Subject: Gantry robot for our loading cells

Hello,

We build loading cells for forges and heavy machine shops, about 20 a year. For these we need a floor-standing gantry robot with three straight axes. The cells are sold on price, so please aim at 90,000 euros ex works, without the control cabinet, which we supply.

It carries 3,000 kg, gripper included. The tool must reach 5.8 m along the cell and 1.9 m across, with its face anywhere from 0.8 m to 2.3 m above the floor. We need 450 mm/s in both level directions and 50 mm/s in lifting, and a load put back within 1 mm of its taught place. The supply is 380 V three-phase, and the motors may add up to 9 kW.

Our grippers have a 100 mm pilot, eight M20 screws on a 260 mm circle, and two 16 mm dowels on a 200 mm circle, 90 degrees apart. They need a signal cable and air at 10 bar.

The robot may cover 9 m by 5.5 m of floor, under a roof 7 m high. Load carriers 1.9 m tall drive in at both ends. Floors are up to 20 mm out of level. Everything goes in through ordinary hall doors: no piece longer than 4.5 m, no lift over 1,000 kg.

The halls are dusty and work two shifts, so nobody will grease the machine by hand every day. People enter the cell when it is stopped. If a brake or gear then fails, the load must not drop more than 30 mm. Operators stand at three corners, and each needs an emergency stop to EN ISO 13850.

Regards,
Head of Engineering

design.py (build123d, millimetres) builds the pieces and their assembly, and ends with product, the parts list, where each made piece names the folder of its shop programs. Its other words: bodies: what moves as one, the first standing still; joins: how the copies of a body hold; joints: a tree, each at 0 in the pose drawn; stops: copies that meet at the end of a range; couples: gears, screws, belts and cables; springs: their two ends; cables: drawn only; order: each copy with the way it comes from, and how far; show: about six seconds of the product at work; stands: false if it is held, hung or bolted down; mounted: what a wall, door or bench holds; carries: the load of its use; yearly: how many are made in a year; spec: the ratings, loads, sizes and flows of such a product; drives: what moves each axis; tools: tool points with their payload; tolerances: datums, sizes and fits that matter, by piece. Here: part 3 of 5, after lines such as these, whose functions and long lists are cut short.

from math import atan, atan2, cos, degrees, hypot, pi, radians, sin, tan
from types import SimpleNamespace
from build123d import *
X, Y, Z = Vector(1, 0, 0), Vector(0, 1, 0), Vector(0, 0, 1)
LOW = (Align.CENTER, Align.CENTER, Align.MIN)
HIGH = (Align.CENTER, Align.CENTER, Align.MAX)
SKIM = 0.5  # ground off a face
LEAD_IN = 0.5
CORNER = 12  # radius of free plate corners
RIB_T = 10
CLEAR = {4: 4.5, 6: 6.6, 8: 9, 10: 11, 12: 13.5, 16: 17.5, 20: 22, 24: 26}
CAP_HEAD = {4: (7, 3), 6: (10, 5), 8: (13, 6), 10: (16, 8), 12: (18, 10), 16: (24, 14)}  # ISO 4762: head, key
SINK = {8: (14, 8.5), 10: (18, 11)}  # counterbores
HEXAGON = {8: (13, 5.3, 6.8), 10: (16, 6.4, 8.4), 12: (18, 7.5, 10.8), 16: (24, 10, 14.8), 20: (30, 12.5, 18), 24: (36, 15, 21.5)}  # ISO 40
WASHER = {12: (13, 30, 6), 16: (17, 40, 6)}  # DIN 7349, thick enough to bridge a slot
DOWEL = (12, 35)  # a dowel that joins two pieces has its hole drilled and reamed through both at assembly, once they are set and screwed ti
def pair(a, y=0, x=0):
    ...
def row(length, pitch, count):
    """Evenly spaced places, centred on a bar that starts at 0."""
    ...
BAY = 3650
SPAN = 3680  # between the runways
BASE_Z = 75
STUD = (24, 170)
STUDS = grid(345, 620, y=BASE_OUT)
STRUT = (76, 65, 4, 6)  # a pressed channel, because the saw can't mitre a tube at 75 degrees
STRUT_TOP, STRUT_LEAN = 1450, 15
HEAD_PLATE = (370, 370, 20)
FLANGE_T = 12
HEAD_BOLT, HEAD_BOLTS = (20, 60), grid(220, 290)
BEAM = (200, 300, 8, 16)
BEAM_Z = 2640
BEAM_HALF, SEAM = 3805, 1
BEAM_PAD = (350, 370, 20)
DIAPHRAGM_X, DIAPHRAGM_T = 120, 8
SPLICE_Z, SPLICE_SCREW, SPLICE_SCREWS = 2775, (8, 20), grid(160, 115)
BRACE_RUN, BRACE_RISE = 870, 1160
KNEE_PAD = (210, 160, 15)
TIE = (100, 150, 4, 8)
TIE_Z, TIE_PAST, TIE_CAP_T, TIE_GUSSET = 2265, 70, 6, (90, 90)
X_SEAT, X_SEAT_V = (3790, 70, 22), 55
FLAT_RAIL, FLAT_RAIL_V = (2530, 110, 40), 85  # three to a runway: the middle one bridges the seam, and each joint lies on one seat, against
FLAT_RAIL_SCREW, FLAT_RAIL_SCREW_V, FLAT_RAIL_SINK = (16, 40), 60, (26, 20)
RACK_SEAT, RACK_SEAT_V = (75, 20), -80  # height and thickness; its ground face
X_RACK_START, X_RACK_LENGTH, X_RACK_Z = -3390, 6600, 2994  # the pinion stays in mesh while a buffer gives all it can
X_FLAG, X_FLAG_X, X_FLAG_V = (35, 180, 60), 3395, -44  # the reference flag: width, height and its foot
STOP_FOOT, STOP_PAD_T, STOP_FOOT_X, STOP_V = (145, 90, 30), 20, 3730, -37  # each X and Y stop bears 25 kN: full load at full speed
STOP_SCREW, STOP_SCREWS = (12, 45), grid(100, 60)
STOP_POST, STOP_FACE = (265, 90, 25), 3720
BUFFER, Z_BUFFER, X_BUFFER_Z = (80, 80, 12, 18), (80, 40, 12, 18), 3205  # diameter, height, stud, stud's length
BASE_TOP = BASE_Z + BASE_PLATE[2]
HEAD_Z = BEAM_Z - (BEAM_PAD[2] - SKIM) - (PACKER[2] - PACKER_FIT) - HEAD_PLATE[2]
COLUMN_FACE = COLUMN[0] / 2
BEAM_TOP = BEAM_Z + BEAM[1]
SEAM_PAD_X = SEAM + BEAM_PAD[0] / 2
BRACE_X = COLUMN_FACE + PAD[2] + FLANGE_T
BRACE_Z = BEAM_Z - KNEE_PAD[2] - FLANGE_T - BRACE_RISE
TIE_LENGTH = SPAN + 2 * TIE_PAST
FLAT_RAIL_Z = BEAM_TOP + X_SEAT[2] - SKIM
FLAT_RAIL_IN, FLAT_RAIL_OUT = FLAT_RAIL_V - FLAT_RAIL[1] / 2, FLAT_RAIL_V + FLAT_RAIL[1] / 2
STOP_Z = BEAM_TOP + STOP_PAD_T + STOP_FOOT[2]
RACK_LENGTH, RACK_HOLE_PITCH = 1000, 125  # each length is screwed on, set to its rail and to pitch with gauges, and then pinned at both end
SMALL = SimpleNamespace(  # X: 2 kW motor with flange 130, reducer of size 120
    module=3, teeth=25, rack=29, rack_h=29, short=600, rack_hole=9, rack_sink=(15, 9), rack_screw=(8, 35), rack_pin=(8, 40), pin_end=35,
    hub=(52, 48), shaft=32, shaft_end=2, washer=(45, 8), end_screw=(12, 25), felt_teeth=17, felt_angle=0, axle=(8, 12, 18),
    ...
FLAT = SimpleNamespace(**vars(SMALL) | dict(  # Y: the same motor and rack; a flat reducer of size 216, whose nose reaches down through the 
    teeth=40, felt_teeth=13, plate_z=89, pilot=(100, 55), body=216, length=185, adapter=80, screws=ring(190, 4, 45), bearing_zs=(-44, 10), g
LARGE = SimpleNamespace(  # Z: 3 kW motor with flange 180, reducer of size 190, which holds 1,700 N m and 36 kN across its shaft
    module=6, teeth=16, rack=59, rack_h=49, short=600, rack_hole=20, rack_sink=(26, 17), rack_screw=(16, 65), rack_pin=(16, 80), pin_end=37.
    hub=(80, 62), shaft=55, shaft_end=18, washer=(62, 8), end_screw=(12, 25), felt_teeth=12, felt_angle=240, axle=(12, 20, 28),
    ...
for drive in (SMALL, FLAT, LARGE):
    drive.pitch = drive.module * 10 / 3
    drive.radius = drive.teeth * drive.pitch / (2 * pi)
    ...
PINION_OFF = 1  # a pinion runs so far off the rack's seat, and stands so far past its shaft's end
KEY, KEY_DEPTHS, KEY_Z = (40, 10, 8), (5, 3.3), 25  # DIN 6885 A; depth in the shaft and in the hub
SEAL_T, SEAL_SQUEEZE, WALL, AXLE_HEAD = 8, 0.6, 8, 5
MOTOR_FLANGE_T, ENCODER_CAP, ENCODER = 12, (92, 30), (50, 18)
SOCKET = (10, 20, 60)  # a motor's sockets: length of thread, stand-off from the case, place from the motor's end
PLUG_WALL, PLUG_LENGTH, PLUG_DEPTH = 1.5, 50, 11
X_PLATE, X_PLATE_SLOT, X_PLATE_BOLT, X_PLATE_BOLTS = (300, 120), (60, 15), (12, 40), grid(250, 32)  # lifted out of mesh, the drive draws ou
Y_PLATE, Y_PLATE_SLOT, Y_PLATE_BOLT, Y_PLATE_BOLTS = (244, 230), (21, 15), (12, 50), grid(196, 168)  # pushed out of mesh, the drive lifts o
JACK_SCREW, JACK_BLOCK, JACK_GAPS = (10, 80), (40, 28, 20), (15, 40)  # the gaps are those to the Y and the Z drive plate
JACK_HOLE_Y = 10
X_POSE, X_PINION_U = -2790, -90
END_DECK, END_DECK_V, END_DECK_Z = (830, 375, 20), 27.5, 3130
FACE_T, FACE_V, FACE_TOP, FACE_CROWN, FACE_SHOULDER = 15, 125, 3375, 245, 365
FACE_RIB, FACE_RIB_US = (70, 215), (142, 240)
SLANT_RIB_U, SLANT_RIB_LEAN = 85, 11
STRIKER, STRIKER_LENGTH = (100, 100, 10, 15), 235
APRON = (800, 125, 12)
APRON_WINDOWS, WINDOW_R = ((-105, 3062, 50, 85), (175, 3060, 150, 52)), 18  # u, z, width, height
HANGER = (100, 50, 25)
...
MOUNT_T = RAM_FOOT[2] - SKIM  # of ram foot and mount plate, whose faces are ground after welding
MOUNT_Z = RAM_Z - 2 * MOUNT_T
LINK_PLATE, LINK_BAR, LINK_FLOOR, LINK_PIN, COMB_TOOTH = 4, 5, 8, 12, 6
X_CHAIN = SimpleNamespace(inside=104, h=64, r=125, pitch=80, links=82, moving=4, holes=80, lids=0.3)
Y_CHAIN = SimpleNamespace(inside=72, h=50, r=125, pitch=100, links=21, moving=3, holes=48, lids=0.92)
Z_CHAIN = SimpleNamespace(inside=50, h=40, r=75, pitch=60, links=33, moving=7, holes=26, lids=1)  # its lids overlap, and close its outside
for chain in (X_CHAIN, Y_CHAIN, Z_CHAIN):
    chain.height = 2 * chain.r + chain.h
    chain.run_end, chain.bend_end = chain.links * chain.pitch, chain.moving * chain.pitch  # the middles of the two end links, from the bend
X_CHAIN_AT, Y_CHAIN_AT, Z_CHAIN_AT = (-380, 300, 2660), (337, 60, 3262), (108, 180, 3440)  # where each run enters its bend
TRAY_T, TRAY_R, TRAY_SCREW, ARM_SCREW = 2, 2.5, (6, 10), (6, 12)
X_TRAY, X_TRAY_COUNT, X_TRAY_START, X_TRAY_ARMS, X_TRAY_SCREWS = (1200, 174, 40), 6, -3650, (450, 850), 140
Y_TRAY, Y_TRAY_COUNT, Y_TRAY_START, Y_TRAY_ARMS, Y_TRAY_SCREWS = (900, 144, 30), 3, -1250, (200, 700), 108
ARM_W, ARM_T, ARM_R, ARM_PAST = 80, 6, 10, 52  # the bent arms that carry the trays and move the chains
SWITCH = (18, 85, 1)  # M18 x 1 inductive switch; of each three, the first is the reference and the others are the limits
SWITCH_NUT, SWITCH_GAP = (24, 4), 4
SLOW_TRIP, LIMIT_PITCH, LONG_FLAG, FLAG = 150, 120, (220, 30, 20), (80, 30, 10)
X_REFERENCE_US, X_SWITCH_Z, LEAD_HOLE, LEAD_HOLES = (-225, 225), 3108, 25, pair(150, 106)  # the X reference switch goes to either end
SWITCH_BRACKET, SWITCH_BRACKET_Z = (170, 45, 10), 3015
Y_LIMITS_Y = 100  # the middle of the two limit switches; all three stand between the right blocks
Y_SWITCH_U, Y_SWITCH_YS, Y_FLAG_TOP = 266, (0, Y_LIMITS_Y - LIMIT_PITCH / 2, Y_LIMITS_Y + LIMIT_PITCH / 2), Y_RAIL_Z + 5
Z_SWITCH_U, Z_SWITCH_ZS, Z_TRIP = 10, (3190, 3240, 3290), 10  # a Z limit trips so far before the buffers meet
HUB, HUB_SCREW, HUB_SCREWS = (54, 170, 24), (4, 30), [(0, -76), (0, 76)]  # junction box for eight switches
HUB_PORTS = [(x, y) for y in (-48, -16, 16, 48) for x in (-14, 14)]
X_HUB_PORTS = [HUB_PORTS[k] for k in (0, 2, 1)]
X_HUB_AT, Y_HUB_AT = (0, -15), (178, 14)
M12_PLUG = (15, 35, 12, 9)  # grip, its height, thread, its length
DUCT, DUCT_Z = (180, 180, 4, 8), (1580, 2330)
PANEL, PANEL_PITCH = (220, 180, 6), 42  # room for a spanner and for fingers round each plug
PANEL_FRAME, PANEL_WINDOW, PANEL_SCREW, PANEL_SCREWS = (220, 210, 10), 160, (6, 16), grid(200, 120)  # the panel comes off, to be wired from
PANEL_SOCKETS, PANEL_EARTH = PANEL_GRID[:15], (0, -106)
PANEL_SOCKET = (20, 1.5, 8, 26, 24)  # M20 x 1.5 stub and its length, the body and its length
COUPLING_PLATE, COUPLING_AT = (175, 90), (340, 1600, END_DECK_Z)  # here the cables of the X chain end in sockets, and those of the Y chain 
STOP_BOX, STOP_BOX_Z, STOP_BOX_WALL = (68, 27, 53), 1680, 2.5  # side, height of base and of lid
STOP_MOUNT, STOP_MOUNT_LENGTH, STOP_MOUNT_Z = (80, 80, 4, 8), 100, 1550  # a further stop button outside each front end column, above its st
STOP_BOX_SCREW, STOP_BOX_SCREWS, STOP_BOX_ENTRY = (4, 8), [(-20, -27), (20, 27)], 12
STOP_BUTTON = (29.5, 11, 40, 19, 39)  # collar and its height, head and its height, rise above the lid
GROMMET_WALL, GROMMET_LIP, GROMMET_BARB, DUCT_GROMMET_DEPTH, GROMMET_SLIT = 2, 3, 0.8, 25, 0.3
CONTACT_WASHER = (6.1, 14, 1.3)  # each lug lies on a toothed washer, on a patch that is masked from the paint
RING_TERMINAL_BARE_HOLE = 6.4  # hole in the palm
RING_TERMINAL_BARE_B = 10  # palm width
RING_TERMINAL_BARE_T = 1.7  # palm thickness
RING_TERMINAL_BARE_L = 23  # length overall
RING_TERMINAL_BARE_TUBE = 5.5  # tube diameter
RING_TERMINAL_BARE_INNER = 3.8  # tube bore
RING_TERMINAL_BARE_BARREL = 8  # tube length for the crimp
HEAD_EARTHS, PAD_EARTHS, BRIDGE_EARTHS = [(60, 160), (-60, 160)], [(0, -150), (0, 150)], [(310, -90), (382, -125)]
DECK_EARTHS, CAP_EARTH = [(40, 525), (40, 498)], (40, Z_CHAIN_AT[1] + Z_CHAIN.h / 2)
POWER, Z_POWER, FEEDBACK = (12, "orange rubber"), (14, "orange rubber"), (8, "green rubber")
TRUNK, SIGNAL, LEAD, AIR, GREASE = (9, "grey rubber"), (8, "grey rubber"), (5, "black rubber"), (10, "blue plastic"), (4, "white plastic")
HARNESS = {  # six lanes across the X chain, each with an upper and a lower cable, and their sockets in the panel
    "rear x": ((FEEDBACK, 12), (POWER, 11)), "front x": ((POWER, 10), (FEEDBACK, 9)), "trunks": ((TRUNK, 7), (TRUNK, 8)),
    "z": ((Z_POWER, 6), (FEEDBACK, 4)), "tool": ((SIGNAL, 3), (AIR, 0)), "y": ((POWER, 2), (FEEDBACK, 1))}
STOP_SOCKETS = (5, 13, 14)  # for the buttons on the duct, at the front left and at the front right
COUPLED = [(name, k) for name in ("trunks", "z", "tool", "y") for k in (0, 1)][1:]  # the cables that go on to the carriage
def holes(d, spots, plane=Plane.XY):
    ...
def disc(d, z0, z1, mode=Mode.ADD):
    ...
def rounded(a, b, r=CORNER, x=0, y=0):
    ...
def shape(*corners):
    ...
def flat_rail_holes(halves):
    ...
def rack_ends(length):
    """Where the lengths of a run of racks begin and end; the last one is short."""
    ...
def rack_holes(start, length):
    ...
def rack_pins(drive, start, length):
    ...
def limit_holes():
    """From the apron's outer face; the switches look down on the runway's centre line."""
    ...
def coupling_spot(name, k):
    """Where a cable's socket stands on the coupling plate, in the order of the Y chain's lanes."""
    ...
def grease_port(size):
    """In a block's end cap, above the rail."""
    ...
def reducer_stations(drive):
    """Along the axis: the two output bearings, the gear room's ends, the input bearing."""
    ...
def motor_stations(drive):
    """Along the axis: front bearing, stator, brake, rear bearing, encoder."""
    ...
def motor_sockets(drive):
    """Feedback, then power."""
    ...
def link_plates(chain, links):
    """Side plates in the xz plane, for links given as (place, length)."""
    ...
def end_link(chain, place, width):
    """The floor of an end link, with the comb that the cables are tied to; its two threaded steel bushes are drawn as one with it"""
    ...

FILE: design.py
def chain_run(chain):
    """Lies on z = 0, from the bend at the origin along x."""
    width = chain.inside + 2 * LINK_PLATE
    half, notch = chain.pitch / 2, chain.h / 5
    edge = [(k * chain.pitch + x, z) for k in range(chain.links + 1) for x, z in ((-half, notch), (notch - half, 0), (half - notch, 0))] + [(chain.run_end + half, notch)]
    plates = Plane.XZ * shape(*edge, *[(x, chain.h - z) for x, z in edge[::-1]])
    with BuildPart() as run:
        extrude([Pos(0, y) * plates.face() for y in (width / 2, LINK_PLATE - width / 2)], LINK_PLATE, dir=-Y)
        holes(LINK_PIN, [(k * chain.pitch + half, chain.h / 2) for k in range(chain.links)], Plane.XZ)
        with Locations(*[(k * chain.pitch, 0, z) for k in range(chain.links + 1) for z in (0, chain.h - LINK_BAR)]):
            Box(0.4 * chain.pitch, chain.inside, LINK_BAR, align=LOW)
        if chain.lids == 1:
            with Locations((chain.run_end / 2, 0)):
                Box(chain.run_end + chain.pitch, width, LINK_BAR, align=LOW)
        end_link(chain, Pos(chain.run_end, 0), chain.inside)
    return run.part


def chain_bend(chain):
    inside, h = chain.inside + 2 * LINK_PLATE + 1, chain.h
    chord = 2 * chain.r * tan(pi / 8)
    centre = Pos(0, h / 2 + chain.r + LEAD_IN / 2)
    links = [(centre * Rot(0, 0, -45 * k) * Pos(0, -chain.r) * Rot(0, 0, 180), chord) for k in range(5)]
    links += [(centre * Pos(k * chain.pitch, chain.r), chain.pitch) for k in range(1, chain.moving + 1)]
    bars = lambda side: [Plane.XZ.location * place * Pos(0, side * (h - LINK_BAR) / 2) for place, _ in links[1:]]
    plates = link_plates(chain, links)
    with BuildPart() as bend:
        extrude([Pos(0, y) * plates.face() for y in (inside / 2 + LINK_PLATE, -inside / 2)], LINK_PLATE, dir=-Y)
        for side, share_of_link in ((-1, 0.3), (1, chain.lids)):
            with Locations(*bars(side)):
                Box(share_of_link * chain.pitch, LINK_BAR, inside)
        with Locations((0, 0, chain.height)):
            Box(4 * chain.bend_end, 2 * inside, h, align=LOW, mode=Mode.SUBTRACT)
        end_link(chain, Pos(chain.bend_end, 0, chain.height - LINK_FLOOR), inside)
    return bend.part


# ---- Bought: electrics and pump
def make_switch():
    """The sensing face lies on z = 0."""
    with BuildPart() as part:
        disc(SWITCH[0], 0, SWITCH[1])
        chamfer(part.edges().filter_by(GeomType.CIRCLE), 2 * LEAD_IN)
    return part.part


def make_junction_box():
    with BuildPart() as box:
        extrude(rounded(*HUB[:2], CORNER / 2), HUB[2])
        chamfer(box.edges().group_by(Axis.Z)[-1], 3 * LEAD_IN)
        holes(CLEAR[HUB_SCREW[0]], HUB_SCREWS)
        with Locations(Plane.XY.offset(HUB[2])), Locations(*HUB_PORTS):
            Cylinder(M12_PLUG[2] / 2, M12_PLUG[3] + 2, align=HIGH, mode=Mode.SUBTRACT)
    return box.part


def make_switch_plug():
    grip, h, thread, length = M12_PLUG
    with BuildPart() as plug:
        disc(grip, 0, h)
        chamfer(plug.edges().filter_by(GeomType.CIRCLE).sort_by(Axis.Z)[-1], 3)
        disc(thread, -length, 0)
    return plug.part


def cable_plug(thread):
    with BuildPart() as plug:
        disc(thread + 2 * PLUG_WALL, 0, PLUG_LENGTH)
        chamfer(plug.edges().filter_by(GeomType.CIRCLE).sort_by(Axis.Z)[-1], 4)
        disc(thread, 0, PLUG_DEPTH, Mode.SUBTRACT)
    return plug.part


def panel_socket(size):
    """The housing is screwed in first; its insert is crimped to the cable, and snaps in from behind."""
    thread, _, length, d, h = PANEL_SOCKET
    with BuildPart() as socket:
        extrude(hexagon(d - 2), 5)
        disc(size, 5, h)
        disc(thread, -length, 0)
        disc(size - 4, h / 2, h, Mode.SUBTRACT)
        with Locations((size / 2 - 2, 0, h / 2)):  # the key
            Box(2, 2, h / 2, align=LOW)
    return socket.part


def make_air_coupling():
    with BuildPart() as coupling:
        with BuildSketch():
            RegularPolygon(PANEL_SOCKET[3] / 2 - 1, 6, major_radius=False)
        extrude(amount=10)
        disc(PANEL_SOCKET[0], -PANEL_SOCKET[2], 1.5 * PANEL_SOCKET[4])
        holes(8, [(0, 0)])
    return coupling.part


def make_stop_box():
    side, h, _ = STOP_BOX
    with BuildPart() as box:
        extrude(rounded(side, side, 5), h)
        extrude(Pos(0, 0, STOP_BOX_WALL) * rounded(side - 2 * STOP_BOX_WALL, side - 2 * STOP_BOX_WALL, 4), h, mode=Mode.SUBTRACT)
        holes(CLEAR[STOP_BOX_SCREW[0]], STOP_BOX_SCREWS)
        holes(STOP_BOX_ENTRY, [(0, 0)])
    return box.part


def make_stop_lid():
    side, low, top = STOP_BOX
    with BuildPart() as lid:
        extrude(Pos(0, 0, low) * rounded(side, side, 5), top - low)
        fillet(lid.edges().group_by(Axis.Z)[-1], 2)
        extrude(Pos(0, 0, low) * rounded(side - 2 * STOP_BOX_WALL, side - 2 * STOP_BOX_WALL, 4), top - low - STOP_BOX_WALL, mode=Mode.SUBTRACT)
        disc(STOP_BUTTON[0], low - 5, top + STOP_BUTTON[1])  # contact block and collar
    return lid.part


def make_stop_button():
    collar, collar_h, d, h, rise = STOP_BUTTON
    top = STOP_BOX[2] + rise
    with BuildPart() as button:
        disc(d, top - h, top)
        fillet(button.edges().filter_by(GeomType.CIRCLE).sort_by(Axis.Z)[-1], h / 2)
        disc(0.6 * collar, STOP_BOX[2] + collar_h, top - h)
    return button.part


def grommet(wall, w, h=None):
    """For a round hole or a window. Its lip lies on z = 0, and its barb catches behind the wall."""
    low = -wall - GROMMET_LIP
    with BuildPart() as part:
        for wider, z0, z1, mode in ((GROMMET_LIP, 0, GROMMET_LIP, Mode.ADD), (0, -wall, 0, Mode.ADD), (GROMMET_BARB, low, -wall, Mode.ADD), (-GROMMET_WALL, low, GROMMET_LIP, Mode.SUBTRACT)):
            with BuildSketch(Plane.XY.offset(z0)):
                if h:
                    RectangleRounded(w + 2 * wider, h + 2 * wider, WINDOW_R + wider)
                else:
                    Circle(w / 2 + wider)
            extrude(amount=z1 - z0, mode=mode)
        chamfer(part.faces().sort_by(Axis.Z)[0].outer_wire().edges(), 2 * GROMMET_BARB)
    return part.part


def make_duct_grommet():
    """Each row of holes is slit from both sides, so that ready-made cables are laid in."""
    w, h, wall, r = DUCT
    lines = [*sum(HARNESS.values(), ()), *[(LEAD, socket) for socket in STOP_SOCKETS[1:]]]
    with BuildPart() as part:
        extrude(rounded(w, h, r), GROMMET_LIP)
        extrude(rounded(w - 2 * wall, h - 2 * wall, r - wall), -DUCT_GROMMET_DEPTH)
        rib = 2 * (wall - GROMMET_BARB)  # the tube squeezes it
        extrude(Pos(0, 0, -DUCT_GROMMET_DEPTH / 2) * rounded(w - rib, h - rib, r - rib / 2), -GROMMET_LIP)
        for (d, _), socket in lines:
            x, y = PANEL_SOCKETS[socket]
            holes(d, [(x, -y)])
            with Locations((x * (1 + w / 2 / abs(x)), -y)):
                Box(w, GROMMET_SLIT, 3 * DUCT_GROMMET_DEPTH, mode=Mode.SUBTRACT)
    return part.part

def make_ring_terminal_bare_lug():
    end = RING_TERMINAL_BARE_L - RING_TERMINAL_BARE_B / 2
    with BuildPart() as lug:
        with BuildSketch():
            Circle(RING_TERMINAL_BARE_B / 2)
            with Locations((RING_TERMINAL_BARE_B / 4, 0)):
                Rectangle(RING_TERMINAL_BARE_B / 2 + 0.2, RING_TERMINAL_BARE_B)
            Circle(RING_TERMINAL_BARE_HOLE / 2, mode=Mode.SUBTRACT)
        extrude(amount=RING_TERMINAL_BARE_T)
        with BuildSketch(Plane.YZ.offset(RING_TERMINAL_BARE_B / 2)):  # the flat palm opens into the tube
            with Locations((0, RING_TERMINAL_BARE_T / 2)):
                RectangleRounded(RING_TERMINAL_BARE_B, RING_TERMINAL_BARE_T, 0.2 * RING_TERMINAL_BARE_T)
        with BuildSketch(Plane.YZ.offset(end - RING_TERMINAL_BARE_BARREL)):
            with Locations((0, RING_TERMINAL_BARE_TUBE / 2)):
                RectangleRounded(RING_TERMINAL_BARE_TUBE, RING_TERMINAL_BARE_TUBE, RING_TERMINAL_BARE_TUBE / 2 - 0.02)  # as good as round
        loft()
        with BuildSketch(Plane.YZ.offset(end - RING_TERMINAL_BARE_BARREL)):
            with Locations((0, RING_TERMINAL_BARE_TUBE / 2)):
                Circle(RING_TERMINAL_BARE_TUBE / 2)
        extrude(amount=RING_TERMINAL_BARE_BARREL)
        with BuildSketch(Plane.YZ.offset(end)):
            with Locations((0, RING_TERMINAL_BARE_TUBE / 2)):
                Circle(RING_TERMINAL_BARE_INNER / 2)
        extrude(amount=-RING_TERMINAL_BARE_BARREL, mode=Mode.SUBTRACT)
        with Locations((end - RING_TERMINAL_BARE_BARREL + 1.3, 0, RING_TERMINAL_BARE_TUBE)):
            Cylinder(0.8, RING_TERMINAL_BARE_TUBE, mode=Mode.SUBTRACT)  # to see that the wire is home
    return lug.part


def pump_drum(part, size, foot):
    u, d, top = size
    with Locations((u, 0)):
        disc(d, foot, top)
    chamfer(part.edges().filter_by(GeomType.CIRCLE).sort_by(Axis.Z)[-1], 2 * LEAD_IN)


def pump_block(size, foot):
    u, w, top = size
    extrude(Pos(0, 0, foot) * rounded(w, PUMP_DEPTH, CORNER / 3, u), top - foot)


def make_pump_body():
    """Foot, stem, pump head and outlet block; the outlets point to +y."""
    with BuildPart() as body:
        extrude(rounded(*PUMP_FOOT[:2], x=PUMP_STEM[0]), PUMP_FOOT[2])
        holes(CLEAR[PUMP_SCREW[0]], PUMP_SCREWS)
        pump_block(PUMP_STEM, 0)
        pump_drum(body, PUMP_HEAD, PUMP_STEM[2])
        pump_block((PUMP_BLOCK[0] / 2, -PUMP_BLOCK[0], PUMP_HEAD[2]), PUMP_STEM[2])
        pump_block(PUMP_BLOCK, PUMP_STEM[2])
        with Locations(Plane.XZ), Locations(*[(PUMP_BLOCK[0], z) for z in PUMP_OUTLET_ZS]):
            Cylinder(FITTING[2] / 2, PUMP_DEPTH / 2 + FITTING[3], align=HIGH)
    return body.part


def make_pump_reservoir():
    with BuildPart() as reservoir:
        disc(RESERVOIR[1], PUMP_HEAD[2], RESERVOIR[2])
        disc(RESERVOIR[1] - WALL, PUMP_HEAD[2], RESERVOIR[2], Mode.SUBTRACT)
    return reservoir.part


def make_pump_lid():
    with BuildPart() as lid:
        pump_drum(lid, PUMP_LID, RESERVOIR[2])
        pump_block(PUMP_BOX, PUMP_LID[2])
    return lid.part


def make_pump_motor():
    with BuildPart() as motor:
        pump_drum(motor, PUMP_MOTOR, PUMP_LID[2])
    return motor.part


def make_pump_cap():
    with BuildPart() as cap:
        pump_drum(cap, PUMP_CAP, PUMP_NECK[2])
        with Locations((PUMP_NECK[0], 0)):
            disc(PUMP_NECK[1], PUMP_MOTOR[2], PUMP_NECK[2])
    return cap.part


def make_grease_distributor():
    """With its fittings: the inlet on top, and four outlets at each end."""
    _, length, h = DISTRIBUTOR
    with BuildPart() as block:
        Box(*DISTRIBUTOR, align=LOW)
        chamfer(block.edges().filter_by(Axis.Y), 2 * LEAD_IN)
        with Locations(Plane.XZ), Locations(*[(x, h / 2) for x in DISTRIBUTOR_PORTS]):
            Cylinder(FITTING[2] / 2, length + 2 * FITTING[3])
        disc(FITTING[2], h, h + FITTING[3])
        holes(CLEAR[DISTRIBUTOR_SCREW[0]], DISTRIBUTOR_SCREWS)
    return block.part


def make_grease_fitting():
    thread, length, flats, h, bore = FITTING
    with BuildPart() as fitting:
        disc(flats - 1, 0, h)
        chamfer(fitting.edges().filter_by(GeomType.CIRCLE).sort_by(Axis.Z)[-1], LEAD_IN)
        extrude(hexagon(flats), h / 4)
        add(shank(thread, length))
        holes(bore, [(0, 0)])
    return fitting.part


def make_catch_solenoid():
    """Its flange lies on z = 0. Coil and end-position switch are inside"""
    (d, length), (gland, reach, gland_z) = SOLENOID, SOLENOID_GLAND
    with BuildPart() as case:
        extrude(rounded(*SOLENOID_FLANGE[:2], CORNER / 2), SOLENOID_FLANGE[2])
        disc(d, 0, length)
        chamfer(case.edges().filter_by(GeomType.CIRCLE).sort_by(Axis.Z)[-1], 3 * LEAD_IN)
        with Locations(Plane((0, 0, gland_z), z_dir=-X)):
            Cylinder(gland / 2, reach, align=LOW)
        holes(CLEAR[PLUNGER_ROD], [(0, 0)])
        disc(PLUNGER[0], WALL, WALL + PAWL_STROKE + PLUNGER[1], Mode.SUBTRACT)
        holes(CLEAR[SOLENOID_SCREW[0]], SOLENOID_SCREWS)
    return case.part


def make_solenoid_plunger():
    """Pulled in. A key in its back screws it into the pawl."""
    back = WALL + PAWL_STROKE + PLUNGER[1]
    with BuildPart() as plunger:
        disc(PLUNGER[0] - CATCH_PLAY, back - PLUNGER[1], back)
        disc(PLUNGER_ROD, -PAWL_SPRING.fitted, back)
        add(Pos(0, 0, -PAWL_SPRING.fitted) * shank(*PLUNGER_THREAD))
        extrude(Pos(0, 0, back) * hexagon(CAP_HEAD[PLUNGER_THREAD[0]][1]), -PLUNGER_THREAD[0], mode=Mode.SUBTRACT)
    return plunger.part


# ---- Bought: fasteners
def shank(d, length):
    with BuildPart() as part:
        Cylinder(d / 2, length, align=HIGH)
        chamfer(part.edges().filter_by(GeomType.CIRCLE).sort_by(Axis.Z)[0], LEAD_IN)
    return part.part


def set_screw(size):
    d, length = size
    with BuildPart() as screw:
        add(shank(d, length))
        with BuildSketch():
            RegularPolygon(d / 4, 6, major_radius=False)
        extrude(amount=-0.6 * d, mode=Mode.SUBTRACT)
    return screw.part


def cap_screw(size):
    d, length = size
    head, key = CAP_HEAD[d]
    with BuildPart() as screw:
        disc(head, 0, d)
        chamfer(screw.edges().filter_by(GeomType.CIRCLE).sort_by(Axis.Z)[-1], d / 11)
        add(shank(d, length))
        with BuildSketch(Plane.XY.offset(d)):
            RegularPolygon(key / 2, 6, major_radius=False)
        extrude(amount=-0.55 * d, mode=Mode.SUBTRACT)
    return screw.part


def hexagon(flats):
    with BuildSketch() as outline:
        RegularPolygon(flats / 2, 6, major_radius=False)
    return outline.sketch


def hex_bolt(size):
    flats, h, _ = HEXAGON[size[0]]
    with BuildPart() as bolt:
        extrude(hexagon(flats), h)
        add(shank(*size))
    return bolt.part


def nut(d, flats=None, h=None):
    with BuildPart() as part:
        extrude(hexagon(flats or HEXAGON[d][0]), h or HEXAGON[d][2])
        holes(d, [(0, 0)])
    return part.part


def washer(bore, outside, t):
    with BuildPart() as part:
        disc(outside, 0, t)
        holes(bore, [(0, 0)])
    return part.part


def dowel(size):
    d, length = size
    with BuildPart() as pin:
        disc(d, 0, length)
        chamfer(pin.edges().filter_by(GeomType.CIRCLE), d / 10)
    return pin.part


# ---- Where each copy stands
def at(point, x=X, z=Z):
    return Plane(Vector(point), x_dir=x, z_dir=z).location


def facing(point, z):
    """For round pieces and screws: z is the way that the head points."""
    return at(point, Y if abs(Vector(z).X) > 0.5 else X, z)


def on_edge(point, x, y, t):
    """A plate in the plane of x and y, with its thickness centred on the point."""
    z = x.cross(y)
    return at(Vector(point) - z * t / 2, x, z)


def within(frames, places):
    return [frame * place for frame in frames for place in places]


def on(spots, z=0, way=1):
    return [facing((x, y, z), way * Z) for x, y in spots]


def runway(side, x, v, z):
    return Vector(x, side * (SPAN / 2 + v), z)


def end_carriage(side, u, v, z):
    return runway(side, X_POSE + u, v, z)


def segments(start, along, length, teeth, out):
    """The places of a rack's whole lengths, and of the short one that ends it."""
    forward = teeth.cross(out).dot(along) > 0
    places = [at(start + along * (a if forward else b), teeth.cross(out), out) for a, b in rack_ends(length)]
    return places[:-1], places[-1:]


def geared(name, size, centre, teeth, out, rack_start, turn):
    """The frames of a drive: its housing, and its pinion and felt wheel as they mesh."""
    along = teeth.cross(out)
    frame = at(centre, along, out)
    rolled = -degrees((centre - rack_start).dot(along) / size.radius)
    toward = turn + size.felt_angle
    felt_turn = toward + 270 + ((toward + 90 - rolled) * size.teeth + 180) / size.felt_teeth
    fixed = frame * Rot(0, 0, turn)
    axle = fixed * Pos(*size.felt_at[0])
    return SimpleNamespace(name=name, size=size, along=along, out=out, fixed=fixed, pinion=frame * Rot(0, 0, rolled), axle=axle, felt=axle * Rot(0, 0, felt_turn - turn),
                           reducer=fixed * Pos(0, 0, size.flange_z), motor=fixed * Pos(0, 0, size.motor_z))


SIDES = ENDS = (-1, 1)  # front and rear; left and right
HALVES = [(side, end) for side in SIDES for end in ENDS]
COLUMNS = [at(runway(side, x, 0, 0), side * X) for side in SIDES for x in (-BAY, 0, BAY)]  # each with +y outward
END_COLUMNS, MIDDLE_COLUMNS = [COLUMNS[k] for k in (0, 2, 3, 5)], COLUMNS[1::3]
BEAMS = [at(runway(side, 0, 0, 0), end * X) for side, end in HALVES]  # each with +x toward its outer end
RACK_SEATS = ("Front left rack seat", "Front right rack seat", "Rear left rack seat", "Rear right rack seat")
HEADS = within(BEAMS, [Pos(SEAM_PAD_X, 0), Pos(BAY, 0)])
KNEES = [at(runway(side, x, 0, 0), way * X) for side, end in HALVES for x, way in ((0, end), (end * BAY, -end))]
TIES = [at((end * BAY, 0, TIE_Z), end * X) for end in ENDS]
STOPS = [at(runway(side, 0, STOP_V, 0), end * X) for side, end in HALVES]
BRIDGE, CARRIAGE = Pos(X_POSE, 0), Pos(X_POSE, Y_POSE)
AXIS = CARRIAGE.position  # the ram's axis
END_DECKS, TOWER_SIDES = ("Front end deck", "Rear end deck"), ("Left tower side", "Right tower side")
ROLLER_BLOCKS = [at(end_carriage(side, u, ROLLER_BLOCK_V, ROLLER_Z), -side * X, side * Y) for side in SIDES for u in ROLLER_US]
ROLLERS = within(ROLLER_BLOCKS, on([(ECCENTRIC[2], ROLLER_OFFSET), (ECCENTRIC[2], -ROLLER_OFFSET)]))
SIDE_ROLLERS = within(ROLLER_BLOCKS, [facing((0, 0, SIDE_ROLLER_IN), Y)])
GUIDE_ROLLERS = [at(end_carriage(side, u, GUIDE_V, END_DECK_Z - GUIDE_BLOCK[0] - SIDE_ROLLER[1] / 2 - 1)) for side in SIDES for u in GUIDE_US]
GIRDERS = [BRIDGE * Pos(end * GIRDER_U, 0) for end in ENDS]
FEET = within(GIRDERS, [Pos(0, side * SPAN / 2, FOOT_Z) for side in SIDES])
FLAT_RAILS = [at(runway(side, side * (k - 1.5) * FLAT_RAIL[0], FLAT_RAIL_V, FLAT_RAIL_Z), side * X) for side in SIDES for k in range(3)]
Y_RAILS = [BRIDGE * at((end * Y_RAIL_U, Y_RAIL_START, Y_RAIL_Z), Y) for end in ENDS]
Z_RAILS = [CARRIAGE * at((end * Z_RAIL_U, Z_RAIL_Y, Z_RAIL_START), Z, end * X) for end in ENDS]
Y_BLOCKS = within(Y_RAILS, [at((Y_POSE + y - Y_RAIL_START, 0, 0), -end * X) for end, y in zip(ENDS, Y_BLOCK_YS)])  # on each rail, the grease ports face each other
Z_BLOCKS = within(Z_RAILS, [at((z - Z_RAIL_START, 0, 0), -end * X) for end, z in zip(ENDS, Z_BLOCK_ZS)])
FITTINGS = within(Y_BLOCKS, [facing(grease_port(RAIL_45), X)]) + within(Z_BLOCKS, [facing(grease_port(RAIL_35), X)])
TOWER_BACK_AT = CARRIAGE * at((0, TOWER_BACK_Y, TOWER_Z[0]), X, -Y)
DISTRIBUTOR_ON = CARRIAGE * at((DISTRIBUTOR_AT[0], TOWER_BACK_Y, DISTRIBUTOR_AT[1]), -X, Y)
LANDING_ZS = (TOWER_Z[0] - LANDING_T / 2, TOWER_Z[1] + LANDING_T / 2)
Y_STOPS = [(BRIDGE * Pos(end * Y_RAIL_U, side * Y_STOP_Y, Y_RAIL_Z), side * Y) for end in ENDS for side in SIDES]
STOP_PADS = [frame * facing(Z * (Y_BUFFER_Z - Y_RAIL_Z), -way) for frame, way in Y_STOPS]

X_RACK_STARTS = [runway(side, X_RACK_START, RACK_SEAT_V, X_RACK_Z) for side in SIDES]
Y_RACK_AT, Z_RACK_AT = Vector(X_POSE + Y_RACK_U, Y_RACK_START, Y_RAIL_Z), AXIS + (Z_RACK_U, Z_RACK_Y, Z_RACK_START)
SMALL_RACKS = [segments(start, X, X_RACK_LENGTH, Z, -side * Y) for side, start in zip(SIDES, X_RACK_STARTS)] + [segments(Y_RACK_AT, Y, Y_RACK_LENGTH, X, Z)]
Z_RACKS = segments(Z_RACK_AT, Z, WING[0], -X, -Y)
SMALL_DRIVES = [geared(name, SMALL, end_carriage(side, X_PINION_U, RACK_SEAT_V, X_AXIS_Z), Z, -side * Y, start, 180 * (side < 0))
                for name, side, start in zip(("front x", "rear x"), SIDES, X_RACK_STARTS)]
SMALL_DRIVES.append(geared("y", FLAT, AXIS + (Y_PINION_U, Y_DRIVE_Y, Y_RAIL_Z), X, Z, Y_RACK_AT, 180))
Z_DRIVE = geared("z", LARGE, AXIS + (Z_PINION_U, Z_RACK_Y, Z_AXIS_Z), -X, -Y, Z_RACK_AT, -90)
DRIVES, AXES, DRIVE_CARRIERS = [*SMALL_DRIVES, Z_DRIVE], "XXYZ", ("bridge", "bridge", "carriage", "carriage")
X_PLATE_SEATS = within([d.reducer for d in SMALL_DRIVES[:2]], on(X_PLATE_BOLTS))
Y_PLATE_SEATS = within([SMALL_DRIVES[2].reducer], on(Y_PLATE_BOLTS))
# Each jack screw's tip bears on its drive plate's edge, and pushes the pinion toward its rack.
JACKS = [facing(end_carriage(side, *X_JACK_AT, X_AXIS_Z + X_PLATE[1] / 2), Z) for side in SIDES]
JACKS += [facing(AXIS + (u, y, DECK_TOP + JACK_HOLE_Y), way)
          for u, y, way in ((Y_PINION_U + Y_PLATE[1] / 2, Y_DRIVE_Y, X), (Z_PINION_U - Z_PLATE_HEAD / 2, Z_PLATE_Y - LARGE.plate_t / 2, -X))]
JACK_SEATS = [END_DECK_TOP - X_AXIS_Z - X_PLATE[1] / 2] * 2 + [gap + JACK_BLOCK[2] for gap in JACK_GAPS]

X_CHAIN.frame = at(end_carriage(1, *X_CHAIN_AT))
Y_CHAIN.frame = CARRIAGE * at(Y_CHAIN_AT, Y)
Z_CHAIN.frame = CARRIAGE * at(Z_CHAIN_AT, Z, Y)
X_TRAYS = [at(runway(1, X_TRAY_START + k * X_TRAY[0], X_CHAIN_AT[1], X_CHAIN_AT[2] - TRAY_T)) for k in range(X_TRAY_COUNT)]
Y_TRAYS = [BRIDGE * at((Y_CHAIN_AT[0], Y_TRAY_START + k * Y_TRAY[0], Y_CHAIN_AT[2] - TRAY_T), Y) for k in range(Y_TRAY_COUNT)]
DUCT_V = COLUMN_FACE + DUCT[1] / 2
FRAME_AT = at(runway(1, BAY, DUCT_V, DUCT_Z[0]), X, -Z)
PANEL_AT = FRAME_AT * Pos(0, 0, PANEL_FRAME[2])
COUPLING_PLATE_AT = GIRDERS[1] * at((GIRDER[0] / 2, *COUPLING_AT[1:]), -Y)
COUPLINGS = {line: COUPLING_PLATE_AT * Pos(*coupling_spot(*line), ARM_T) for line in COUPLED}
STOP_BOXES = [at(runway(1, BAY, COLUMN_FACE + DUCT[1], STOP_BOX_Z), X, Y)] + [at(runway(-1, end * BAY, COLUMN_FACE + STOP_MOUNT[1], STOP_MOUNT_Z), -X, -Y) for end in ENDS]
HUBS = [at(end_carriage(-1, *X_HUB_AT, END_DECK_TOP)), CARRIAGE * Pos(*Y_HUB_AT, DECK_TOP)]  # their trunks leave at +y
X_SWITCHES = [facing(end_carriage(-1, X_REFERENCE_US[0], X_FLAG_V + SWITCH_GAP, X_SWITCH_Z), -Y)]
X_SWITCHES += [at(end_carriage(-1, u, 0, BEAM_TOP + LONG_FLAG[2] + SWITCH_GAP)) for u, _ in limit_holes()]
FLAG_PAST_STROKE = (LIMIT_PITCH + LONG_FLAG[0]) / 2 - SLOW_TRIP  # a long flag's middle
Y_SWITCHES = [CARRIAGE * Pos(Y_SWITCH_U, y, Y_FLAG_TOP + SWITCH_GAP) for y in Y_SWITCH_YS]
Z_SWITCHES = [CARRIAGE * facing((Z_SWITCH_U, RAM[1] / 2 + FLAG[2] + SWITCH_GAP, z), Y) for z in Z_SWITCH_ZS]
SWITCH_PLUGS = within(HUBS[:1], on(X_HUB_PORTS, HUB[2])) + within(HUBS[1:], on(HUB_PORTS, HUB[2]))
TOOL_SOCKETS = [CARRIAGE * facing((u, -NECK[1] / 2, TOOL_SOCKET_Z), -Y) for u, _ in pair(TOOL_SOCKET_PITCH)]
EARTH_SPOTS = [  # in the order of the wires' ends; the last takes the cabinet's earth lead
    COLUMNS[-1] * at((*HEAD_EARTHS[0], HEAD_Z), Y, -Z), *[at(end_carriage(1, u, v, END_DECK_Z), way, -Z) for (u, v), way in zip(BRIDGE_EARTHS, (-X, -Y))],
    *within([CARRIAGE], on(DECK_EARTHS, DECK_TOP)), CARRIAGE * at((*CAP_EARTH, RAM_TOP), X, -Z), COLUMNS[-1] * at((*HEAD_EARTHS[1], HEAD_Z), Y, -Z),
    *[at(runway(1, x, PAD_EARTHS[1][1], BEAM_Z), Y) for x in (BAY, SEAM_PAD_X, -SEAM_PAD_X)], FRAME_AT * Pos(*PANEL_EARTH, PANEL_FRAME[2])]
*EARTH_LUGS, CABINET_EARTH = within(EARTH_SPOTS, [Pos(0, 0, CONTACT_WASHER[2])])
EARTH_SEATS = within(EARTH_LUGS, [Pos(0, 0, RING_TERMINAL_BARE_T)]) + [CABINET_EARTH]
MOTOR_PLUGS = [within([d.motor], on(motor_sockets(d.size), d.size.motor_length - SOCKET[2], -1)) for d in DRIVES]
COUPLING_PLUGS = {line: socket * Pos(0, 0, PANEL_SOCKET[4] - PLUG_DEPTH) for line, socket in COUPLINGS.items()}
SOCKET_FOR = {POWER: "Panel socket", Z_POWER: "Panel socket", FEEDBACK: "Feedback socket", TRUNK: "Signal socket", SIGNAL: "Signal socket", LEAD: "Stop socket", AIR: "Air coupling"}
PLUG_FOR = {POWER: "Motor plug", Z_POWER: "Motor plug", FEEDBACK: "Feedback plug", TRUNK: "Signal plug", SIGNAL: "Signal plug"}
COUPLING_FOR = {POWER: "Power coupling", Z_POWER: "Power coupling", FEEDBACK: "Feedback coupling", TRUNK: "Signal coupling", SIGNAL: "Signal coupling", AIR: "Air coupling"}
CONNECTORS = [  # each as (piece, body, place)
    *[(PLUG_FOR[kind], body, place) for body, plugs in zip(DRIVE_CARRIERS, MOTOR_PLUGS) for kind, place in zip((FEEDBACK, POWER), plugs)],
    *[(SOCKET_FOR[kind], "frame", PANEL_AT * Pos(*PANEL_SOCKETS[k], PANEL[2])) for kind, k in (*sum(HARNESS.values(), ()), *[(LEAD, k) for k in STOP_SOCKETS])],
    *[(names[HARNESS[name][k][0]], "bridge", places[name, k]) for names, places in ((COUPLING_FOR, COUPLINGS), (PLUG_FOR, COUPLING_PLUGS))
      for name, k in COUPLED if HARNESS[name][k][0] in names],
    *[(SOCKET_FOR[kind], "ram", place) for kind, place in zip((SIGNAL, AIR), TOOL_SOCKETS)]]
SOCKETS, PLUGS = tuple(dict.fromkeys([*SOCKET_FOR.values(), *COUPLING_FOR.values()])), tuple(dict.fromkeys(PLUG_FOR.values()))
Z_PLATE_AT = Z_DRIVE.fixed * Pos(0, 0, LARGE.plate_z)
CATCH_AT = Z_PLATE_AT * CATCH_ON_PLATE
PAWL_AT = CATCH_AT * Pos(0, 0, -(PAWL[2] + CATCH_PLAY) / 2)
SOLENOID_AT = PAWL_AT * at(-X * CATCH[0], Y, -X)
PUMP_ON, PUMP = CARRIAGE * Pos(*PUMP_AT, DECK_TOP), ("Pump body", "Pump reservoir", "Pump lid", "Pump motor", "Pump cap")
STRUT_DOWN, STRUT_IN = Vector(0, sin(radians(STRUT_LEAN)), -cos(radians(STRUT_LEAN))), Vector(0, -cos(radians(STRUT_LEAN)), -sin(radians(STRUT_LEAN)))
SLANT = (sin(radians(SLANT_RIB_LEAN)), cos(radians(SLANT_RIB_LEAN)))
TIE_X = BRACE_X + TIE[0] / 2


def head_gussets(ways):
    return [on_edge(way * COLUMN_FACE + Z * HEAD_Z, way, -Z, RIB_T) for way in ways]


def on_racks(size, racks, spots, depth):
    return [place * Pos(x, size.rack_hole, size.rack - depth) for run in racks for places, length in zip(run, (RACK_LENGTH, size.short)) for place in places for x in spots(length)]


def rack_screws(size, racks):
    return on_racks(size, racks, lambda length: rack_holes(0, length), size.rack_sink[1])


def rack_dowels(size, racks):
    return on_racks(size, racks, lambda length: rack_pins(size, 0, length), size.rack_pin[1])


def rail_screws(size, rails):
    return within(rails, [Pos(x, 0, size.h - size.sink[1]) for x in row(size.length, size.pitch, size.count)])


def chain_screws(chain, x, z, way):
    return within([chain.frame], on([(x, y) for y, _ in pair(chain.holes)], z, way))


def prefixed(prefix, entries):
    return {(prefix + name.lower() if prefix else name): value for name, value in entries.items()}


def up(*heights):
    return [Pos(0, 0, z) for z in heights]


def gear_places(drives, prefix=""):
    """All three sizes of reducer are built alike."""
    size = drives[0].size
    bearing_a, bearing_b, _, _, input_z = reducer_stations(size)
    part = lambda frame, *places: within([getattr(d, frame) for d in drives], places or [Pos()])
    return prefixed(prefix, {
        "Pinion": part("pinion"), "Felt wheel": part("felt"), "Felt axle": part("axle"),
        "Reducer case": part("reducer"), "Output seal": part("reducer", *up(bearing_a - SEAL_T - 1)), "Output bearing": part("reducer", *up(bearing_a, bearing_b)),
        "Reducer output": part("pinion", *up(size.flange_z)), "Input bearing": part("reducer", *up(input_z)), "Reducer input": part("reducer")})


def motor_places(drives, prefix=""):
    """Motors and fixings, which X and Y have in common."""
    size = drives[0].size
    front, stator, brake, rear, back = motor_stations(size)
    part = lambda frame, *places: within([getattr(d, frame) for d in drives], places or [Pos()])
    washer_z = size.shaft_end - PINION_OFF
    return prefixed(prefix, {
        "Pinion washer": part("pinion", facing((0, 0, washer_z), -Z)), "Pinion screw": part("pinion", facing((0, 0, washer_z - size.washer[1]), -Z)),
        "Reducer screw": [d.fixed * place for d in drives for place in on(d.size.screws, d.size.plate_z + size.sunk, -1)],
        "Motor case": part("motor"), "Motor front bearing": part("motor", *up(front)), "Stator": part("motor", *up(stator)), "Brake": part("motor", *up(brake)),
        "Motor rear bearing": part("motor", *up(rear)), "Encoder": part("motor", *up(back)), "Rotor": part("motor"),
        "Motor screw": part("motor", *on(size.motor_screws, MOTOR_FLANGE_T))})


PLACES = {
    # columns
    "Floor plate": COLUMNS,
    "Levelling stud": within(COLUMNS, on(STUDS, STUD[1])),
    "Levelling nut": within(COLUMNS, on(STUDS, BASE_Z - HEXAGON[STUD[0]][2])),
    "Base nut": within(COLUMNS, on(STUDS, BASE_TOP)),
    "Base plate": within(COLUMNS, [Pos(0, 0, BASE_Z)]),
    "Column": within(COLUMNS, [at(Z * BASE_TOP, Z, Y)]),
    "Base rib": within(COLUMNS, [on_edge((end * (COLUMN_FACE + RIB_T / 2), 0, BASE_TOP), Y, Z, RIB_T) for end in ENDS]),
    "Base gusset": within(COLUMNS, [on_edge((end * (COLUMN_FACE + RIB_T), 0, BASE_TOP), end * X, Z, RIB_T) for end in ENDS]),
    "Strut": within(COLUMNS, [at(Vector(0, COLUMN_FACE, STRUT_TOP) - STRUT_IN * (STRUT[2] + STRUT[3]), STRUT_DOWN, STRUT_IN)]),
    "Head plate": within(END_COLUMNS, [Pos(0, 0, HEAD_Z)]),
    "Long head plate": within(MIDDLE_COLUMNS, [Pos(0, 0, HEAD_Z)]),
    "Head gusset": within(COLUMNS, head_gussets((Y, -Y))) + within(END_COLUMNS, head_gussets((X, -X))),
    "Large gusset": within(MIDDLE_COLUMNS, head_gussets((X, -X))),
    "Column pad": within(COLUMNS, [at((end * COLUMN_FACE, 0, BRACE_Z), Z, end * X) for end in ENDS]) + within(END_COLUMNS, [at((end * COLUMN_FACE, 0, TIE_Z), Z, end * X) for end in ENDS]),
    "Packer": within(HEADS, [Pos(0, 0, HEAD_Z + HEAD_PLATE[2])]),
    "Head bolt": within(HEADS, on(HEAD_BOLTS, BEAM_Z)),
    # runways
    "Runway beam": within(BEAMS, [Pos(SEAM, 0, BEAM_Z + BEAM[1] / 2)]),
    "Beam cap": within(BEAMS, [at((BEAM_HALF, 0, BEAM_Z + BEAM[1] / 2), Y, X)]),
    "Diaphragm": within(BEAMS, [at((DIAPHRAGM_X, 0, BEAM_Z + BEAM[1] / 2), -Y, -X)]),
    "Beam pad": within(HEADS, [at(Z * BEAM_Z, X, -Z)]),
    "Beam rib": within(BEAMS, [on_edge((x, side * BEAM[0] / 2, BEAM_Z), side * Y, Z, RIB_T) for x in (SEAM_PAD_X + BEAM_PAD[0] / 2 - CORNER, BAY - BEAM_PAD[0] / 2 + CORNER) for side in SIDES]),
    "Knee pad": within(KNEES, [at((BRACE_X + BRACE_RUN, 0, BEAM_Z), X, -Z)]),
    "Rail seat": [at(runway(side, (end * 1.5 * FLAT_RAIL[0] - side * X_SEAT[0]) / 2, X_SEAT_V, BEAM_TOP), side * X) for side, end in HALVES],

    "Rail shoulder": [at(runway(side, end * 0.75 * FLAT_RAIL[0], FLAT_RAIL_IN, FLAT_RAIL_Z + SKIM), -side * X) for side, end in HALVES]
    + [BRIDGE * at((end * (Y_RAIL_U - RAIL_45.w / 2), 0, Y_RAIL_Z + SKIM), end * Y) for end in ENDS],
    **{name: [at(runway(side, end * SEAM, RACK_SEAT_V + RACK_SEAT[1] - SKIM, BEAM_TOP + RACK_SEAT[0] / 2), end * X, -side * Y)] for name, (side, end) in zip(RACK_SEATS, HALVES)},
    "X flag": [at(runway(-1, end * X_FLAG_X, X_FLAG_V - ARM_T, BEAM_TOP), -X) for end in ENDS],
    "Long flag": [at(runway(-1, end * (X_STROKE + FLAG_PAST_STROKE), 0, BEAM_TOP)) for end in ENDS]
    + [GIRDERS[1] * at(((Y_SEAT[1] + LONG_FLAG[1]) / 2, Y_LIMITS_Y + side * (Y_STROKE + FLAG_PAST_STROKE), Y_FLAG_TOP - LONG_FLAG[2]), Y) for side in SIDES],
    "Splice plate": [at(runway(side, 0, face * BEAM[0] / 2, SPLICE_Z), X, side * face * Y) for side in SIDES for face in SIDES],
    "Flat rail": FLAT_RAILS,
    "Flat rail screw": within(FLAT_RAILS, [Pos(x, FLAT_RAIL_SCREW_V - FLAT_RAIL_V, FLAT_RAIL[2] - FLAT_RAIL_SINK[1]) for x in flat_rail_holes(2)]),
    "Stop pad": within(STOPS, [Pos(STOP_FOOT_X, 0, BEAM_TOP)]),
    "Stop foot": within(STOPS, [Pos(STOP_FOOT_X, 0, BEAM_TOP + STOP_PAD_T)]),
    "Stop post": within(STOPS, [at((STOP_FACE + STOP_POST[2], 0, STOP_Z), Z, -X)]),
    "Stop gusset": within(STOPS, [on_edge((STOP_FACE + STOP_POST[2], 0, STOP_Z), X, Z, STOP_POST[2])]),
    "Stop screw": within(STOPS, on([(STOP_FOOT_X + x, y) for x, y in STOP_SCREWS], STOP_Z)),
    "X buffer": within(STOPS, [facing((STOP_FACE, 0, X_BUFFER_Z), -X)]),
    # braces and ties
    "Brace": within(KNEES, [at((BRACE_X, 0, BRACE_Z), Vector(BRACE_RUN, 0, BRACE_RISE).normalized(), -Y)]),
    "Flange": within(KNEES, [at((BRACE_X - FLANGE_T, 0, BRACE_Z), Z, X)]) + within(TIES, [at((BRACE_X - FLANGE_T, side * SPAN / 2, 0), Z, X) for side in SIDES]),
    "Knee flange": within(KNEES, [at((BRACE_X + BRACE_RUN, 0, BEAM_Z - KNEE_PAD[2]), X, -Z)]),
    "Tie": within(TIES, [at((TIE_X, -TIE_LENGTH / 2, 0), Y)]),
    "Tie cap": within(TIES, [at((TIE_X, side * TIE_LENGTH / 2, 0), X, side * Y) for side in SIDES]),
    "Tie gusset": within(TIES, [on_edge((BRACE_X, side * SPAN / 2, way * TIE[1] / 2), X, way * Z, RIB_T) for side in SIDES for way in ENDS]),
    # bridge
    **{name: [at(end_carriage(side, 0, 0, END_DECK_Z))] for name, side in zip(END_DECKS, SIDES)},
    "Face plate": [on_edge(end_carriage(side, 0, FACE_V + FACE_T / 2, END_DECK_TOP), X, Z, FACE_T) for side in SIDES],
    "Face rib": [place for side in SIDES for end in ENDS for place in (
        *[on_edge(end_carriage(side, end * u, FACE_V + FACE_T, END_DECK_TOP), side * Y, Z, RIB_T) for u in FACE_RIB_US],
        on_edge(end_carriage(side, end * SLANT_RIB_U, FACE_V + FACE_T, END_DECK_TOP + SLANT[0] * RIB_T / 2), side * Y, Vector(end * SLANT[0], 0, SLANT[1]), RIB_T))],
    "Striker": [at(end_carriage(side, end * (END_DECK[0] - STRIKER[0]) / 2, FACE_V, END_DECK_TOP + STRIKER[1] / 2), -side * Y) for side, end in HALVES],
    "Apron": [on_edge(end_carriage(side, 0, APRON_V, END_DECK_Z), X, Z, APRON[2]) for side in SIDES],
    "Hanger": [at(end_carriage(side, u, RACK_SEAT_V - SMALL.plate_z + HANGER[2] - SKIM, END_DECK_Z), -Z, -side * Y) for side in SIDES for u in HANGER_US],
    "Guide block": [at(end_carriage(side, u, GUIDE_V - GUIDE_BLOCK[2] / 2, END_DECK_Z), -Z, side * Y) for side in SIDES for u in GUIDE_US],
    "Guide stud": GUIDE_ROLLERS[:2], "Guide roller": GUIDE_ROLLERS[:2],
    "Float guide stud": GUIDE_ROLLERS[2:], "Float guide roller": GUIDE_ROLLERS[2:],
    "Switch bracket": [at(end_carriage(-1, 0, APRON_V + APRON[2] / 2, SWITCH_BRACKET_Z), -X)],
    "Roller block": ROLLER_BLOCKS,
    "Roller stud": ROLLERS,
    "Roller": ROLLERS,
    "Roller nut": within(ROLLERS, [Pos(0, 0, ROLLER_BLOCK[1] - ROLLER_SINK[1])]),
    "Side roller hub": SIDE_ROLLERS[:3], "Side roller": SIDE_ROLLERS[:3],
    "Float roller hub": SIDE_ROLLERS[3:], "Float roller": SIDE_ROLLERS[3:],
    "Side roller pin": within(SIDE_ROLLERS, [Pos(0, 0, SIDE_PIN_Y)]),
    "Roller block screw": [facing(end_carriage(side, u, v, END_DECK_TOP), Z) for side in SIDES for u, v in ROLLER_SCREWS],
    "Girder": within(GIRDERS, [at(Z * (GIRDER_Z + GIRDER[1] / 2), Y)]),
    "Girder foot": FEET,
    "Foot screw": within(FEET, on(FOOT_SCREWS, FOOT[2] - SKIM)),
    "Foot dowel": within(FEET, on(FOOT_DOWELS, -DOWEL[1] / 2)),
    "Left Y seat": within(GIRDERS[:1], [at((0, -Y_SEAT[0] / 2, GIRDER_TOP), Y)]),
    "Right Y seat": within(GIRDERS[1:], [at((0, -Y_SEAT[0] / 2, GIRDER_TOP), Y)]),
    "Y rail": Y_RAILS,
    "Y rail screw": rail_screws(RAIL_45, Y_RAILS),
    "Y stop": [frame * on_edge((0, 0, 0), way, Z, Y_STOP[2]) for frame, way in Y_STOPS],
    "Y stop screw": [frame * Pos(way * y + Z * Y_STOP_FOOT) for frame, way in Y_STOPS for y in Y_STOP_SCREWS],
    "Buffer pad": STOP_PADS + [CARRIAGE * facing((end * Y_RAIL_U, side * DECK[1] / 2, Y_BUFFER_Z), side * Y) for end in ENDS for side in SIDES],
    "Y buffer": within(STOP_PADS, [Pos(0, 0, BUFFER_PAD[2])]),
    "Z buffer": within([CARRIAGE], on(Z_BUFFERS, RAM_Z)),
    "Cap buffer": within([CARRIAGE], on(Z_BUFFERS, RAM_TOP, -1)),
    "Flag": [CARRIAGE * at((Z_SWITCH_U, RAM[1] / 2, z), Z, Y) for z in (Z_SWITCH_ZS[1] - Z_UP + Z_TRIP - FLAG[0] / 2, Z_SWITCH_ZS[2] + Z_DOWN - Z_TRIP + FLAG[0] / 2)],
    # carriage
    "Y block": Y_BLOCKS,
    "Y block screw": within([CARRIAGE], on(Y_BLOCK_SCREWS, DECK_TOP)),
    "Deck": [CARRIAGE * Pos(0, 0, DECK_Z)],
    "Block dowel": within([CARRIAGE], on(BLOCK_DOWELS, DECK_Z - BLOCK_DOWEL_OUT)),
    "Left tower side": [CARRIAGE * at((-TOWER_OUT, 0, TOWER_Z[0]), Z, X)],
    "Right tower side": [CARRIAGE * at((TOWER_OUT, 0, TOWER_Z[0]), Z, -X)],
    "Tower back": [TOWER_BACK_AT],
    "Landing pad": [CARRIAGE * on_edge(Z * z, end * X, Y, LANDING_T) for z in LANDING_ZS for end in ENDS],
    "Landing screw": [CARRIAGE * facing((u, y, z + way * LANDING_T / 2), way * Z) for z, way in zip(LANDING_ZS, ENDS) for y in LANDING_SCREW_YS for u, _ in pair(2 * TOWER_SCREW_U)],
    "Lock pin": [CARRIAGE * Pos(*LOCK_PARK, DECK_TOP)],
    "Skirt": [CARRIAGE * on_edge((-(DECK[0] + SKIRT[2]) / 2, 0, DECK_TOP), Y, Z, SKIRT[2])],
    "Skirt screw": [CARRIAGE * facing((-DECK[0] / 2 - SKIRT[2], y, (DECK_Z + DECK_TOP) / 2), -X) for y in SKIRT_SCREW_YS],
    "Jack block": [at(jack.position + way * gap - Z * JACK_HOLE_Y, Z.cross(way), way) for jack, way, gap in zip(JACKS[2:], (X, -X), JACK_GAPS)],
    "Z block": Z_BLOCKS,
    "Z block screw": within(Z_BLOCKS, on(RAIL_35.holes, TOWER_OUT - Z_RAIL_U - SINK[RAIL_35.block_screw[0]][1])),
    "Grease fitting": FITTINGS,
    "Grease distributor": [DISTRIBUTOR_ON],
    "Distributor screw": within([DISTRIBUTOR_ON], on(DISTRIBUTOR_SCREWS, DISTRIBUTOR[2])),
    **dict.fromkeys(PUMP, [PUMP_ON]),
    "Pump screw": within([PUMP_ON], on(PUMP_SCREWS, PUMP_FOOT[2])),
    # ram
    "Ram": [CARRIAGE * at(Z * RAM_Z, Z, Y)],
    "Z seat": [CARRIAGE * at((end * RAM[0] / 2, Z_RAIL_Y, Z_RAIL_START), Z, end * X) for end in ENDS],
    "Z shoulder": within(Z_RAILS, [at((RAIL_35.length / 2, y, SKIM), way * X) for way, y in zip(ENDS, Z_SEAT_LANDS[0])]),
    "Wing": [CARRIAGE * at(((RAM[0] + WING[1]) / 2, WING_Y, Z_RACK_START), Z, -Y)],
    "Stiffener": [CARRIAGE * at((-(RAM[0] + STIFFENER[1]) / 2, WING_Y, Z_RACK_START), Z, -Y)],
    "Prop block": [CARRIAGE * at((0, -RAM[1] / 2, RAM_TOP - PROP_BLOCK[1] / 2), X, -Y)],
    "Ram plug": [CARRIAGE * Pos(0, 0, RAM_TOP - RAM_PLUG_T)],
    "Ram cap": [CARRIAGE * Pos(0, 0, RAM_TOP)],
    "Cap screw": within([CARRIAGE], on(CAP_SCREWS, RAM_TOP + RAM_CAP[2])),
    "Ram foot": [CARRIAGE * Pos(0, 0, RAM_Z - MOUNT_T)],
    "Z rail": Z_RAILS,
    "Z rail screw": rail_screws(RAIL_35, Z_RAILS),
    "Mount plate": [CARRIAGE * Pos(0, 0, MOUNT_Z)],
    "Neck": [CARRIAGE * at(Z * (MOUNT_Z - NECK_LENGTH), Z, Y)],
    "Mount gusset": [CARRIAGE * on_edge((end * NECK[0] / 2, y, MOUNT_Z), end * X, -Z, RIB_T) for end in ENDS for y, _ in pair(MOUNT_GUSSET_PITCH)],
    "Tool gusset": [CARRIAGE * on_edge(way * NECK[0] / 2 + Z * (MOUNT_Z - NECK_LENGTH), way, Z, RIB_T) for way in (X, Y, -X, -Y)],
    "Tool flange": [CARRIAGE * at(Z * (MOUNT_Z - NECK_LENGTH), X, -Z)],
    "Mount screw": within([CARRIAGE], on(MOUNT_SCREWS, MOUNT_Z, -1)),
    "Mount dowel": within([CARRIAGE], on(MOUNT_DOWELS, MOUNT_Z + MOUNT_T - DOWEL[1] / 2)),
    # drives
    "Rack": [place for whole, _ in SMALL_RACKS for place in whole],
    "Short rack": [place for _, half in SMALL_RACKS for place in half],
    "Rack screw": rack_screws(SMALL, SMALL_RACKS),
    "Rack dowel": rack_dowels(SMALL, SMALL_RACKS),
    "Z rack": Z_RACKS[0],
    "Short Z rack": Z_RACKS[1],
    "Z rack screw": rack_screws(LARGE, [Z_RACKS]),
    "Z rack dowel": rack_dowels(LARGE, [Z_RACKS]),
    "X drive plate": [d.fixed * Pos(0, 0, SMALL.plate_z) for d in SMALL_DRIVES[:2]],
    "Y drive plate": [SMALL_DRIVES[2].fixed * Pos(0, 0, FLAT.plate_z)],
    "Drive washer": X_PLATE_SEATS + Y_PLATE_SEATS,
    "X drive bolt": within(X_PLATE_SEATS, [Pos(0, 0, WASHER[X_PLATE_BOLT[0]][2])]),
    "Y drive bolt": within(Y_PLATE_SEATS, [Pos(0, 0, WASHER[Y_PLATE_BOLT[0]][2])]),
    "Key": [d.pinion * at((SMALL.shaft / 2 - KEY_DEPTHS[0], 0, KEY_Z), Z, X) for d in SMALL_DRIVES],
    "Z drive plate": [Z_PLATE_AT],
    "Z drive washer": within([Z_DRIVE.reducer], on(Z_PLATE_BOLTS)),
    "Z drive bolt": within([Z_DRIVE.reducer], on(Z_PLATE_BOLTS, WASHER[Z_PLATE_BOLT[0]][2])),
    "Catch housing": [CATCH_AT],
    "Catch pawl": [PAWL_AT * Rot(0, 0, PAWL_ANGLE)],
    "Pawl spring": [SOLENOID_AT * Pos(0, 0, -PAWL_SPRING.fitted)],
    "Catch solenoid": [SOLENOID_AT], "Solenoid plunger": [SOLENOID_AT],
    "Solenoid screw": within([SOLENOID_AT], on(SOLENOID_SCREWS, SOLENOID_FLANGE[2])),
    "Catch screw": within([CATCH_AT], on(CATCH_SCREWS, LARGE.plate_t)),
    "Catch dowel": within([CATCH_AT], on(CATCH_DOWELS, LARGE.plate_t - CATCH_DOWEL[1])),
    **gear_places(SMALL_DRIVES[:2]), **motor_places(SMALL_DRIVES),
    **gear_places(SMALL_DRIVES[2:], "Y "), "Y ring gear": [SMALL_DRIVES[2].reducer], "Y motor flange": [SMALL_DRIVES[2].reducer],
    **gear_places([Z_DRIVE], "Z "), **motor_places([Z_DRIVE], "Z "),
    "Jack screw": within(JACKS, [Pos(0, 0, JACK_SCREW[1])]),
    "Jack nut": [jack * Pos(0, 0, z) for jack, z in zip(JACKS, JACK_SEATS)],
    # cable ways and electrics
    "X tray": X_TRAYS,
    "X tray arm": within(X_TRAYS, [Pos(x, BEAM[0] / 2 - X_CHAIN_AT[1], -ARM_T) for x in X_TRAY_ARMS]),
    "Y tray": Y_TRAYS,
    "Y tray arm": within(Y_TRAYS, [at((x, Y_CHAIN_AT[0] - GIRDER_U - GIRDER[0] / 2, -ARM_T), -X) for x in Y_TRAY_ARMS]),
    "Tray screw": within(X_TRAYS, on([(x, y) for x in X_TRAY_ARMS for y, _ in pair(X_TRAY_SCREWS)], TRAY_T)) + chain_screws(X_CHAIN, X_CHAIN.run_end, -TRAY_T, -1)
    + within(Y_TRAYS, on([(x, y) for x in Y_TRAY_ARMS for y, _ in pair(Y_TRAY_SCREWS)], TRAY_T)) + chain_screws(Y_CHAIN, Y_CHAIN.run_end, -TRAY_T, -1),
    "X chain run": [X_CHAIN.frame], "X chain bend": [X_CHAIN.frame],
